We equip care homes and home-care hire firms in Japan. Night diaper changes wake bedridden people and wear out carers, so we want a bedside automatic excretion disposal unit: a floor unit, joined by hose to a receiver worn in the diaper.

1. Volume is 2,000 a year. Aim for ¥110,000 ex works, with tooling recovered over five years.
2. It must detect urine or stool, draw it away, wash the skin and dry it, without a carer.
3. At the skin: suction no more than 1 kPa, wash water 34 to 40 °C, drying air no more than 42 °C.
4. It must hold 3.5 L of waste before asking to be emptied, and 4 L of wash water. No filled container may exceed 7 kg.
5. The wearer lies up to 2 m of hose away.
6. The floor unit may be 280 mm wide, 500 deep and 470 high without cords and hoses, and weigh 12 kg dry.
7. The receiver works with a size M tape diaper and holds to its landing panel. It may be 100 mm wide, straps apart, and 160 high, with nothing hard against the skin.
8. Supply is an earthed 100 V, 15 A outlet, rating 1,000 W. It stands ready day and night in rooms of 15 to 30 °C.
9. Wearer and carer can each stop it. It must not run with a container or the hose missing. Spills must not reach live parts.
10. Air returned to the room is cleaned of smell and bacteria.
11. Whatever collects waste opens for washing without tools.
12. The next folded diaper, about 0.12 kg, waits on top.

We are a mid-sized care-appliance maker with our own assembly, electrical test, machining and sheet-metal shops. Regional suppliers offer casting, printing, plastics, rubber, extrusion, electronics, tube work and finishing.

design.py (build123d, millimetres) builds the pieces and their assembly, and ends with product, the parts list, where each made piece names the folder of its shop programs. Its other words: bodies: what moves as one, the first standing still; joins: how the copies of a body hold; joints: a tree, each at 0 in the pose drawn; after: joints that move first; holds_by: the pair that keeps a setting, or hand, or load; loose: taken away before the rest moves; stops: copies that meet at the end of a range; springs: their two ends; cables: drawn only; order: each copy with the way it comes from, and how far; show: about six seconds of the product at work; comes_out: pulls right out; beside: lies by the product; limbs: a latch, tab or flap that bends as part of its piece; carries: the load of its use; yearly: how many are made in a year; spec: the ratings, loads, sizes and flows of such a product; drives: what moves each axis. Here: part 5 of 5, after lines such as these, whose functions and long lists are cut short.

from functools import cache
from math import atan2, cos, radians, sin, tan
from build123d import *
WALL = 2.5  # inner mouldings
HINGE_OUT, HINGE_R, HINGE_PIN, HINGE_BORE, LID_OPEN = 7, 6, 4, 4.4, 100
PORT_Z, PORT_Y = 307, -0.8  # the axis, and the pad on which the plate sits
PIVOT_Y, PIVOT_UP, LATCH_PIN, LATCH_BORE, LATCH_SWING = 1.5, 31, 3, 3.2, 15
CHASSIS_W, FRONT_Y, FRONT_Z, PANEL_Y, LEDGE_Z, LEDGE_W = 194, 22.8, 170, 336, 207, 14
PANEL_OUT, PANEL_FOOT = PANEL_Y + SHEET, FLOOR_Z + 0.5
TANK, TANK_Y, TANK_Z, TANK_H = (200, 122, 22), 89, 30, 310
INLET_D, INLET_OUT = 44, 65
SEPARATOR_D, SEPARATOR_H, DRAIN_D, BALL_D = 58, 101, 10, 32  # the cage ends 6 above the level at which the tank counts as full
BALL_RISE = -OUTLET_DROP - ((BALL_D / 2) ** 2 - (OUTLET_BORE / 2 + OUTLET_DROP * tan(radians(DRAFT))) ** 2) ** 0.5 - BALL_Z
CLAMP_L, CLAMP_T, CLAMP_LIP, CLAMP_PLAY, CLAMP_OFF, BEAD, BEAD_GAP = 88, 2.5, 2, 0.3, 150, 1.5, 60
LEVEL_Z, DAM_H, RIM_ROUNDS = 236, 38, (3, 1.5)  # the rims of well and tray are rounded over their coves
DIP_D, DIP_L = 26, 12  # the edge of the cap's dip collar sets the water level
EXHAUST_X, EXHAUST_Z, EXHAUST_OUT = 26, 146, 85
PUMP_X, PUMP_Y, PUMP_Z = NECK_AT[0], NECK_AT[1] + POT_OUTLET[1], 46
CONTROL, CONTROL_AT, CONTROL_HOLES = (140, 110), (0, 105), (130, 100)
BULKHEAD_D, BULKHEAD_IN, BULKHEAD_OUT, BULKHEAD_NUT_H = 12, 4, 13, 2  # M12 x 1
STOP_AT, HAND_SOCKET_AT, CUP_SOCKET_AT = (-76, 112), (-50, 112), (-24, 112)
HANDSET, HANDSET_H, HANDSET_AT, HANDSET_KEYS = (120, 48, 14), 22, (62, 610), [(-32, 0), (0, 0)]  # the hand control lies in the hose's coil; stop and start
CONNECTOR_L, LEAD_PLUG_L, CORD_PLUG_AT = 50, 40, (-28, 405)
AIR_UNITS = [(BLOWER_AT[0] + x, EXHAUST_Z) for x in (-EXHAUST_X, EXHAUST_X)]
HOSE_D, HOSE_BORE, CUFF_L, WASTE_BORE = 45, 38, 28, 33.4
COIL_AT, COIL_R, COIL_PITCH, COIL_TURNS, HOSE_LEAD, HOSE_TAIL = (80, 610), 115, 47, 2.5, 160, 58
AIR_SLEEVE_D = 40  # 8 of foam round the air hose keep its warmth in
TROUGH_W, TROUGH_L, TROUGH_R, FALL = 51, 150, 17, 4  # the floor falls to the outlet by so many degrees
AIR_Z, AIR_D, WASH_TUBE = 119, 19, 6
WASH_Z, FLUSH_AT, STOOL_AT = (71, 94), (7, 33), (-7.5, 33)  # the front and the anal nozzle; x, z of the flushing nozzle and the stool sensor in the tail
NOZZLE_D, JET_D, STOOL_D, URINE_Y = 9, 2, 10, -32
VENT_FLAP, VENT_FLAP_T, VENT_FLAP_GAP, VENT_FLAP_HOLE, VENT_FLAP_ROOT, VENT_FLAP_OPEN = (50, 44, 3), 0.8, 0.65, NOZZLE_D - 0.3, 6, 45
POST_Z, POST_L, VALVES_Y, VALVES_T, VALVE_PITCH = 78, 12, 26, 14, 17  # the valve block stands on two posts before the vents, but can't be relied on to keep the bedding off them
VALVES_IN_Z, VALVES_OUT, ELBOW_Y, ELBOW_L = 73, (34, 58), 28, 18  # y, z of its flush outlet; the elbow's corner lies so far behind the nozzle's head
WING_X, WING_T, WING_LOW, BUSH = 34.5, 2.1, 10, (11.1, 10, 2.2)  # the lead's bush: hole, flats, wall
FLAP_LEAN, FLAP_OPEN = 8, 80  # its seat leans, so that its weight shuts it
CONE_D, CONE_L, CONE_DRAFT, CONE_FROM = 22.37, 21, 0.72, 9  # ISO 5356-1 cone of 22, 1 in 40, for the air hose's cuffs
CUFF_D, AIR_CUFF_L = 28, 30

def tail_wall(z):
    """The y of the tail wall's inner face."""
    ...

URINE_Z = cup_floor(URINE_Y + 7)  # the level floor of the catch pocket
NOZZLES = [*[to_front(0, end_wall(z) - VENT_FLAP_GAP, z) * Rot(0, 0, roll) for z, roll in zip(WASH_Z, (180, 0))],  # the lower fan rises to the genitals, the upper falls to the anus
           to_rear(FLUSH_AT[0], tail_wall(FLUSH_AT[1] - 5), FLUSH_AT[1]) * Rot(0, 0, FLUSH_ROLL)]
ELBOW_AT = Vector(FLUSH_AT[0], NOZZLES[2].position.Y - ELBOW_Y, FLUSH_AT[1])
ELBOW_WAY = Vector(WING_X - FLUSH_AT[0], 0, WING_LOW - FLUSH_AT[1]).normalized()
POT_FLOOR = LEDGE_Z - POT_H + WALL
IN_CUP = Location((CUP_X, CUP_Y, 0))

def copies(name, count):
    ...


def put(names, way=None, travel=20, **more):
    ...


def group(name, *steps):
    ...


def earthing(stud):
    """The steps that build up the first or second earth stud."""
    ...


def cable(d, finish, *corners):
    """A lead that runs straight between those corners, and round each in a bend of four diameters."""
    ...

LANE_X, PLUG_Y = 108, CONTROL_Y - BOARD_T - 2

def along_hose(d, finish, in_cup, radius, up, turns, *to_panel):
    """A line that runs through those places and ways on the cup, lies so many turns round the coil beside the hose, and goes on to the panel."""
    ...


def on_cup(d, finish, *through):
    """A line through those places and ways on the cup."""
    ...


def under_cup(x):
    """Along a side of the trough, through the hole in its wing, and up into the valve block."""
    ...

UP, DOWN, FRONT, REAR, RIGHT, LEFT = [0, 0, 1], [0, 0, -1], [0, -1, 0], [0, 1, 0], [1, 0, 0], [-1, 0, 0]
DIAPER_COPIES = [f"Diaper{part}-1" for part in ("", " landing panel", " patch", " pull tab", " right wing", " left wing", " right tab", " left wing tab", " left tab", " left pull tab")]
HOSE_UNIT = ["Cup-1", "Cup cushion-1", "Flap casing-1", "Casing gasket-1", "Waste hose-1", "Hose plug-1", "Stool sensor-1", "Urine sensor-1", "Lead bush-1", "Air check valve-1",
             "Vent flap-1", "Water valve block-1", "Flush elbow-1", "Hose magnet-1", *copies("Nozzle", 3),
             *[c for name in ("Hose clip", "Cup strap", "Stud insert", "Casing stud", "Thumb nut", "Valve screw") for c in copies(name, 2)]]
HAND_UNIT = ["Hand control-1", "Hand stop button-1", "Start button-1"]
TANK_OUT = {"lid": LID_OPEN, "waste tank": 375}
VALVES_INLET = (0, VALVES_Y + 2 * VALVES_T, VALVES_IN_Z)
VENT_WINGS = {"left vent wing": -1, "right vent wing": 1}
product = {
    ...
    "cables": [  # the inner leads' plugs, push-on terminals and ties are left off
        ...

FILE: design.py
        cable(2.5, "grey rubber", (0, PLUG_Y, CONTROL_AT[1] + CONTROL[1] / 2 - 3), (0, PLUG_Y, 190), (0, 21, 210), (0, 21, LEVEL_Z - 9)),
        cable(2.5, "grey rubber", *[IN_CUP.position + Vector(p) for p in ((-4, URINE_Y, URINE_Z - 6.5), (-22, URINE_Y, URINE_Z - 6.5), (1.5 - WING_X, URINE_Y + 12, WING_LOW))]),
        cable(6, "grey rubber", (HANDSET_AT[0] + HANDSET[0] / 2 + 20, HANDSET_AT[1], HANDSET_H / 2), (163, HANDSET_AT[1], HANDSET_H / 2), (150, 590, 200), (HAND_SOCKET_AT[0], 440, 200),
              (HAND_SOCKET_AT[0], 410, HAND_SOCKET_AT[1]), (HAND_SOCKET_AT[0], PANEL_Y + LEAD_PLUG_L, HAND_SOCKET_AT[1])),
        # Air hose, wash tube and the cup's lead, from the cup to their couplings on the service panel; hose and tubes are no cables
        along_hose(AIR_SLEEVE_D, "#c9ccd0 rubber", [((0, 3 + AIR_CUFF_L, AIR_Z), REAR)], COIL_R + (HOSE_D + AIR_SLEEVE_D) / 2 + 1, 0, COIL_TURNS - 0.25, ((-42, 728, 132), (-1, -1, 0.2)),
                   ((-88, 610, 156), (0, -1, 0.15)), ((-11, 493, 168), (1, -0.4, 0)), ((AIR_UNITS[1][0], PANEL_OUT + CONE_FROM + AIR_CUFF_L, EXHAUST_Z), FRONT)),
        along_hose(WASH_TUBE, "clear", [(VALVES_INLET, REAR)], COIL_R + 27, 19, COIL_TURNS, ((-76, 480, 90), (0, -1, -0.5)), ((PUMP_X, PANEL_Y + BULKHEAD_OUT + 3, PUMP_Z), FRONT)),

        on_cup(WASH_TUBE, "clear", (ELBOW_AT + ELBOW_WAY * ELBOW_L, ELBOW_WAY), ((WING_X, ELBOW_AT.Y + ELBOW_L, WING_LOW), REAR), *under_cup(WING_X)),
        on_cup(6, "grey rubber", ((STOOL_AT[0], tail_wall(STOOL_AT[1]) - 13, STOOL_AT[1]), FRONT), ((-20.5, -TROUGH_L - 32, 19), (-1, 0, -1.1)), ((1.5 - WING_X, tail_wall(STOOL_AT[1]) - 13, 5), REAR),
               *under_cup(1.5 - WING_X)),
        along_hose(6, "grey rubber", [((-VALVE_PITCH, VALVES_Y + VALVES_T + 10, VALVES_IN_Z), REAR), ((-8, 105, 60), (0.4, 1, -0.15))], COIL_R + 20.5, 19, COIL_TURNS,
                   ((-68, 520, 122), (0, -1, -0.2)), ((-62, 460, 105), (0.4, -1, 0)), ((CUP_SOCKET_AT[0], PANEL_Y + LEAD_PLUG_L, CUP_SOCKET_AT[1]), FRONT)),
    ],
    "order": [
        put("Base-1"),
        group("chassis", put("Chassis-1"), put(copies("Chassis nut", 4), UP, 5), put(copies("Tab nut", 2), FRONT, 5), put(["Earth stud-1", *copies("Guard nut", 2)], DOWN, 12), put(copies("Control standoff", 4), REAR, 10),
              *earthing(1), put("Control board-1", FRONT), put(copies("Control board screw", 4), FRONT)),
        put("@chassis", UP, 40), put(copies("Foot", 4), DOWN), put(copies("Foot screw", 4), DOWN),
        put("Splash guard-1", UP, 25), put(copies("Guard washer", 2), UP), put(copies("Guard screw", 2), UP),
        group("pump", put(["Water pump-1", "Pump rotor-1"]), put("Suction tube-1", UP), put("Pressure tube-1", REAR),
              put("Suction tube clip-1", UP, 70), put("Pressure tube clip-1", REAR, 30)),
        put("@pump", UP, 160), put(copies("Pump washer", 2), DOWN), put(copies("Pump screw", 2), DOWN),
        group("supply", put("Supply bracket-1"), put(copies("Bracket nut", 2), UP, 5), put(copies("Supply standoff", 4), FRONT, 10), put("Power supply-1", REAR), put(copies("Supply screw", 4), REAR)),
        put("@supply", UP, 200), put(copies("Bracket washer", 2), DOWN), put(copies("Bracket screw", 2), DOWN),
        group("blower", put("Lower blower housing-1"), put("Blower mount-1", UP), put(["Blower motor-1", "Blower rotor-1"], UP, 100), put("Blower mount-2", UP),
              group("hood", put("Upper blower housing-1"), put("Sensor grommet-1", UP), group("sensor", put("Suction pressure sensor-1"), put("Pitot sleeve-1", DOWN)), put("@sensor", UP),
                    put("Pitot tube-1", DOWN, 75)), put("@hood", UP, 60),
              put(copies("Housing screw", 4), UP), put(["Duct seal-1", "Vacuum relief valve-1"], UP)),
        put("@blower", UP, 200), put(copies("Blower screw", 4), DOWN),
        group("service panel", put("Service panel-1"), put(copies("Panel nut", 4), FRONT, 5), put(copies("Shell standoff", 2), FRONT, 6),
              put(["Earth stud-2", *copies("Power standoff", 4), *copies("Panel standoff", 4)], REAR, 12), *earthing(2),
              put(["Power board-1", "Panel board-1"], FRONT), put(copies("Power board screw", 4) + copies("Panel board screw", 4), FRONT), put(["Mains inlet-1", "Main switch rocker-1"], REAR, 40),
              put(["Stop switch-1", "Stop button-1"], REAR, 40), put("Switch nut-1", FRONT, 40),
              put(["Sensor socket-1", "Hand control socket-1"], FRONT), put(copies("Socket nut", 2), REAR), put(["Water coupling-1", "Drain fitting-1"], FRONT, 25), put(copies("Bulkhead nut", 2), REAR),
              put("Drain cap-1", REAR), group("drain", put("Drain tube-1"), put("Drain tube clip-1", REAR, 10)), put("@drain", FRONT)),
        put("@service panel", REAR, 60), put(copies("Service panel washer", 2), REAR), put(copies("Service panel screw", 2), REAR),
        put("Pressure tube clip-2", in_place="opened"),  # the far clips wait loose on their tubes, and are opened and slid home once the barb is in
        group("silencer", put("Exhaust silencer-1"), put("Duct seal-2", FRONT)), put("@silencer", REAR, 45),
        put(["Air heater-1", "Dryer fan-1"], REAR, 45), put(copies("Air unit screw", 4), REAR),
        group("partition", put("Heated tank-1"), put(["Strainer-1", *copies("Sealing washer", 5)], UP, 75), put(["Thermistor-1", "Water level switch-1", "Thermostat-1"], UP, 90),
              put("Water heater-1", UP, 95), put(copies("Fitting washer", 5), DOWN), put(copies("Fitting nut", 5), DOWN),
              put(["Heater earth tag-1", "Heater tag sleeve-1"], DOWN), put("Heater earth nut-1", DOWN), put("Heated tank gasket-1", UP),
              group("overflow", put("Overflow tube-1"), put("Overflow tube clip-1", UP)), put("@overflow", DOWN),
              put("Partition-1", UP, 200), put(copies("Heated tank screw", 4), UP), put("Waste level sensor-1", FRONT), put("Cable clip-1", LEFT), put("Cable clip-2", RIGHT),
              put(["Hose switch-1", "Tank switch-1", "Water tank switch-1"], DOWN, 35), group("spill", put("Spill tube-1"), put("Spill tube clip-1", UP)), put("@spill", DOWN)),
        put("@partition", UP, 200), put(copies("Partition screw", 4), DOWN), put(["Suction tube clip-2", "Drain tube clip-2"], in_place="opened"),
        put("Shell-1", UP, 270), put(copies("Shell screw", 2), REAR),
        group("port", put("Port plate-1"), put(["Socket-1", "Latch-1"], REAR, 75), put("Latch pin-1", RIGHT, 55), put("Latch spring-1", REAR, 15)),
        put("@port", FRONT, 30), put(copies("Lower port screw", 2) + copies("Upper port screw", 2), REAR),
        group("deodoriser", put("Deodoriser box-1"), put("Bacterial filter-1", UP, 110), put("Carbon filter-1", UP, 110), put("Deodoriser cap-1", UP, 25), put("Face seal-1", UP)),
        put("@deodoriser", UP, 210),
        group("water tank", put("Water tank-1"), group("magnet cup", put("Magnet cup-1"), put("Water tank magnet-1", UP, 5)), put("@magnet cup", DOWN), put(["Valve cap-1", "Cap plunger-1"], DOWN, 25)), put("@water tank", UP, 220 + DIP_L),
        group("waste lid", put("Waste lid-1"), put(["Tank handle-1", *copies("Duct insert", 2)], UP), put("Duct gasket-1", UP), put("Duct cover-1", UP), put(copies("Duct screw", 2), UP),
              put("Overflow float-1", DOWN), put("Mist separator-1", DOWN, 120), put("Tank gasket-1", DOWN, 120)),
        group("waste tank", put("Waste tank-1"), put("Port seal-1", FRONT), put("Tank magnet-1", DOWN, 5), put("@waste lid", UP, SEPARATOR_H + 10), put(copies("Tank clamp", 2), LEFT, CLAMP_OFF),
              put("Inlet stopper-1", UP)),
        put("@waste tank", UP, TANK_OUT["waste tank"]),
        put("Lid-1", UP, 30), put("Hinge pin-1", LEFT), put("Hinge pin-2", RIGHT),
        group("hose unit", put("Cup-1"), put(copies("Stud insert", 2), REAR), put("Vent flap-1", FRONT), put(["Nozzle-1", "Nozzle-2", *copies("Casing stud", 2)], FRONT, 30),
              put(["Nozzle-3", "Stool sensor-1"], REAR, 30), put("Flush elbow-1", FRONT, 40), put("Urine sensor-1", UP),
              put("Lead bush-1", REAR), put(copies("Cup strap", 2), in_place="threaded"), put("Cup cushion-1", UP, 100),
              group("casing", put("Flap casing-1"), put(["Casing gasket-1", "Backflow flap-1"], FRONT),
                    group("hose", put("Waste hose-1"), put(copies("Hose clip", 2), FRONT)), put("@hose", REAR, 30), put("Hose plug-1", FRONT, 30), put("Hose magnet-1", FRONT, 35)),
              put("@casing", REAR), put(copies("Thumb nut", 2), REAR, 12), put("Water valve block-1", REAR), put(copies("Valve screw", 2), REAR, 15), put("Air check valve-1", REAR, 25)),
        put("@hose unit", UP, 50), put(HAND_UNIT, UP, 5), put(["Sensor plug-1", "Hand control plug-1", "Air hose cuff-1", "Cord connector-1"], REAR, 45),
        put("Mains plug-1", UP, 5), put("Drip tray-1", FRONT, 260), put(DIAPER_COPIES, UP, 50),
    ],
    "show": [
        {"move": {"latch": LATCH_SWING}, "seconds": 0.5}, {"move": {"latch": 0}, "seconds": 0.3}, {"move": {"diaper": 360}, "seconds": 0.5}, {"move": {"lid": LID_OPEN}, "seconds": 1},
        {"move": {"start": 2.5, "main switch": 18}, "seconds": 0.2}, {"move": {"start": 0, "blower": 1440, "flap": FLAP_OPEN, **dict.fromkeys(VENT_WINGS, VENT_FLAP_OPEN)}, "seconds": 0.8},
        {"move": {"blower": 3600, "pump": 1080, "float": BALL_RISE}, "seconds": 1.2, "steady": True}, {"move": {"flap": 0, "float": 0, **dict.fromkeys(VENT_WINGS, 0), "dryer fan": 1440}, "seconds": 0.5},
        {"move": {"waste tank": 220, "water tank": 130}, "seconds": 1.2}, {"move": {"waste tank": 0, "water tank": 0}, "seconds": 1},
    ],
    "beside": [*HOSE_UNIT, *HAND_UNIT, "Backflow flap-1", "Mains plug-1", "Drip tray-1"],
    "carries": [{"on": ["Waste tank-1"], "newtons": 50}, {"on": ["Water tank-1"], "newtons": 46}],
    "spec": {"grams": 10500,
             "volts": 100, "watts": 1000, "hot": {"Air heater-1": 55, "Water heater-1": 70},
             "flows": [{"of": "air", "bar": 0.17, "in": [0, TANK_Y - INLET_OUT + 6, PORT_Z], "out": [AIR_UNITS[0][0], PANEL_OUT + 1, EXHAUST_Z], "bore": 4},
                       {"of": "water", "bar": 1, "in": [PUMP_X, PUMP_Y, POT_FLOOR], "out": [PUMP_X, PANEL_Y + BULKHEAD_OUT, PUMP_Z], "bore": 2},
                       *[{"of": "water", "bar": 1, "in": list(IN_CUP.position + start), "out": list((IN_CUP * place * Pos(Z=1.5)).position), "bore": 1.8}
                         for start, place in zip([Vector(VALVES_INLET) - (0, 8, 0)] * 2 + [ELBOW_AT + ELBOW_WAY * (ELBOW_L - 8)], NOZZLES)],
                       {"of": "air", "bar": 0.01, "in": [AIR_UNITS[1][0] + 17.3, PANEL_OUT + WALL, EXHAUST_Z], "out": [AIR_UNITS[1][0], PANEL_OUT + CONE_FROM + CONE_L, EXHAUST_Z], "bore": 2}],
             "loads": [{"in": "Waste tank-1", "bar": 0.08}]},  # the suction at which the relief valve opens
}
